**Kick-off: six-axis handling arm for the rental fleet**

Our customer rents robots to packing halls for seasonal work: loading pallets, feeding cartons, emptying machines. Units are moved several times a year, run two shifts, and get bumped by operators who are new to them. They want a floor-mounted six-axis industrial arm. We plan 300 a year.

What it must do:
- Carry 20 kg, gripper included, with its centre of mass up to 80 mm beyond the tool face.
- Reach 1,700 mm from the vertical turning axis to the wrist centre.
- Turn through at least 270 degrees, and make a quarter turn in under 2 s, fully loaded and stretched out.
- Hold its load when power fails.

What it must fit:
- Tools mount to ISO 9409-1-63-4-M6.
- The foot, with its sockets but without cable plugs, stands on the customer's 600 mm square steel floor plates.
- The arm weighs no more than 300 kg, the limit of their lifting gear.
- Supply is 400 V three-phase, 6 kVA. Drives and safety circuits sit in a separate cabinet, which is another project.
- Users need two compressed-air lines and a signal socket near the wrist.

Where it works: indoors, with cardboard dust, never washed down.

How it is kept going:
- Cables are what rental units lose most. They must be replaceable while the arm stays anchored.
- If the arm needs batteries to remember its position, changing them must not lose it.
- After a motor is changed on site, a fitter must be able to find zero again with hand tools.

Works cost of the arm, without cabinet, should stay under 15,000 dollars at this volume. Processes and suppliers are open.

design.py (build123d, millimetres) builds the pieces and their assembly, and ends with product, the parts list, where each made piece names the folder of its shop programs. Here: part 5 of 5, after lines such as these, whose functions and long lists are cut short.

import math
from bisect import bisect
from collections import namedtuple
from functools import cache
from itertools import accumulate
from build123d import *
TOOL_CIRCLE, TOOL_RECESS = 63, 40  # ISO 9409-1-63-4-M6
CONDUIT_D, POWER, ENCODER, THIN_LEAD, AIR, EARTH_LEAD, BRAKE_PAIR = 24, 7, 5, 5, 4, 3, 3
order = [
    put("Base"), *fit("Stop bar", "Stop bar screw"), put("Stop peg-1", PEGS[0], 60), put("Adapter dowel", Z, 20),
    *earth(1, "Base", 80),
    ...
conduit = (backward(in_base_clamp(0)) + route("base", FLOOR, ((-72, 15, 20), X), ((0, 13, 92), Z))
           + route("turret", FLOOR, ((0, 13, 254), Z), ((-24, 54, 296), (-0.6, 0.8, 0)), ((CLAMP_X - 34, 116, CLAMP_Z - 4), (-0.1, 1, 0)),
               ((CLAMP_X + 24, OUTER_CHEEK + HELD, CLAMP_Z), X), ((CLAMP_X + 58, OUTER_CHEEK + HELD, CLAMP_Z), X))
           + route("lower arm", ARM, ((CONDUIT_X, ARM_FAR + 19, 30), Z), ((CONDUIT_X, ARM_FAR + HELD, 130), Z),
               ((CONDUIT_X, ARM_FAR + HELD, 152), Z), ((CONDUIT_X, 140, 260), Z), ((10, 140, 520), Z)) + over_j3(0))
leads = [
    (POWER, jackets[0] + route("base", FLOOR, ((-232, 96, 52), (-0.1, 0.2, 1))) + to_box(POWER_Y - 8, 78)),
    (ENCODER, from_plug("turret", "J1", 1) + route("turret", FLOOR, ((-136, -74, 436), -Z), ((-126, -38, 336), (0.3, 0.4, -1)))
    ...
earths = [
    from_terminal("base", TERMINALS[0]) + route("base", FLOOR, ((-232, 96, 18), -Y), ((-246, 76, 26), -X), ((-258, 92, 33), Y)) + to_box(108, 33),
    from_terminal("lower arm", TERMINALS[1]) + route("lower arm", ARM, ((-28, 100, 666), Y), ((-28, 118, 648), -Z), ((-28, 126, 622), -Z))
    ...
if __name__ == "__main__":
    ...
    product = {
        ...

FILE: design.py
        # The cabinet (3 x 400 V, 6 kVA, left out) holds the 16 A breaker, the six drives with their current limits, the fused 24 V brake outputs,
        # and the two-channel stop circuit of buttons and fence gate, which cuts the drives and lets the brakes close.
        # Motor rail, from the drives, 400 V: J1 to J3 5.3 A (16 A peak) on 1.5 mm2, J4 and J5 1.8 A (5.4 A peak) and J6 1 A (3 A peak) on 0.5 mm2,
        # by the power socket.
        # Earth, by the power socket: to the base's earth screw; as a core of the conduit to the elbow's, and from the elbow by a link to the lower
        # arm's; and as a core of each power lead to the motor, and by its flange to the link that carries it.
        # Brake rail, from the brake outputs, 24 V: 0.8 A each for J1 to J3 and 0.4 A each for J4 to J6, by the brake socket (12 poles),
        # and on as a twisted pair in each motor's power lead. The eight user lines (24 V 3 A) share that socket.
        # Encoder rail, from the drives, 5 V 0.15 A each, with a data pair: all six by the signal socket (24 poles). Each motor's thermal protector
        # reports through its encoder.
        # Back-up rail, from the battery board, 3.6 V 0.2 mA: spliced behind the signal socket into a pair of each encoder's cable.
        # The harness runs unbroken from the sockets' crimp contacts to the plugs, and is threaded before the contacts go into their inserts.
        # Its cores are thin-walled ETFE robot wire for 600 V and 500 degrees of twist a metre: 2.0 across for 1.5 mm2, 1.3 for 0.5 mm2, 1.0 for signals.
        # Each encoder has a 5 mm cable of three twisted pairs in a braided screen, which is clamped all round in its plug and in the signal socket.
        # J1 and J2 have screened power leads all the way. The other motors' phases lie in one copper braid, earthed at the power socket and the elbow,
        # and are sleeved and screened singly beyond it. The conduit (NW 19) has a bore of 19.3 mm, and is 56% full.
        "cables": [*[{"d": d, "finish": "black rubber", "through": points} for d, points in [(CONDUIT_D, conduit), *leads]],
                   *[{"d": EARTH_LEAD, "finish": "#8fa82e plastic", "through": points} for points in earths]],
        "order": order,
        "show": [
            {"move": {"J1": -50, "J2": 48, "J3": -12, "J5": -60}, "seconds": 1.4},
            {"move": {"J2": 10, "J3": 15, "J5": 5, "J6": 90}, "seconds": 0.9},
            {"move": {"J1": 110, "J2": -20, "J3": 10, "J4": 90, "J5": -50}, "seconds": 1.7},
            {"move": {"J2": 42, "J3": -5, "J4": 0, "J5": -47, "J6": -90}, "seconds": 1.1},
            {"move": {"J1": 0, "J2": 0, "J3": 0, "J5": 0, "J6": 0}, "seconds": 1.4},
        ],
        "stands": False,
        "mounted": ["Base-1"],
        "carries": [{"on": ["Tool flange-1"], "newtons": 200}],
        "spec": {"grams": 240000, "volts": 400, "watts": 6000, "mates": [["Tool flange-1", f"PCD {TOOL_CIRCLE}"]]},
    }
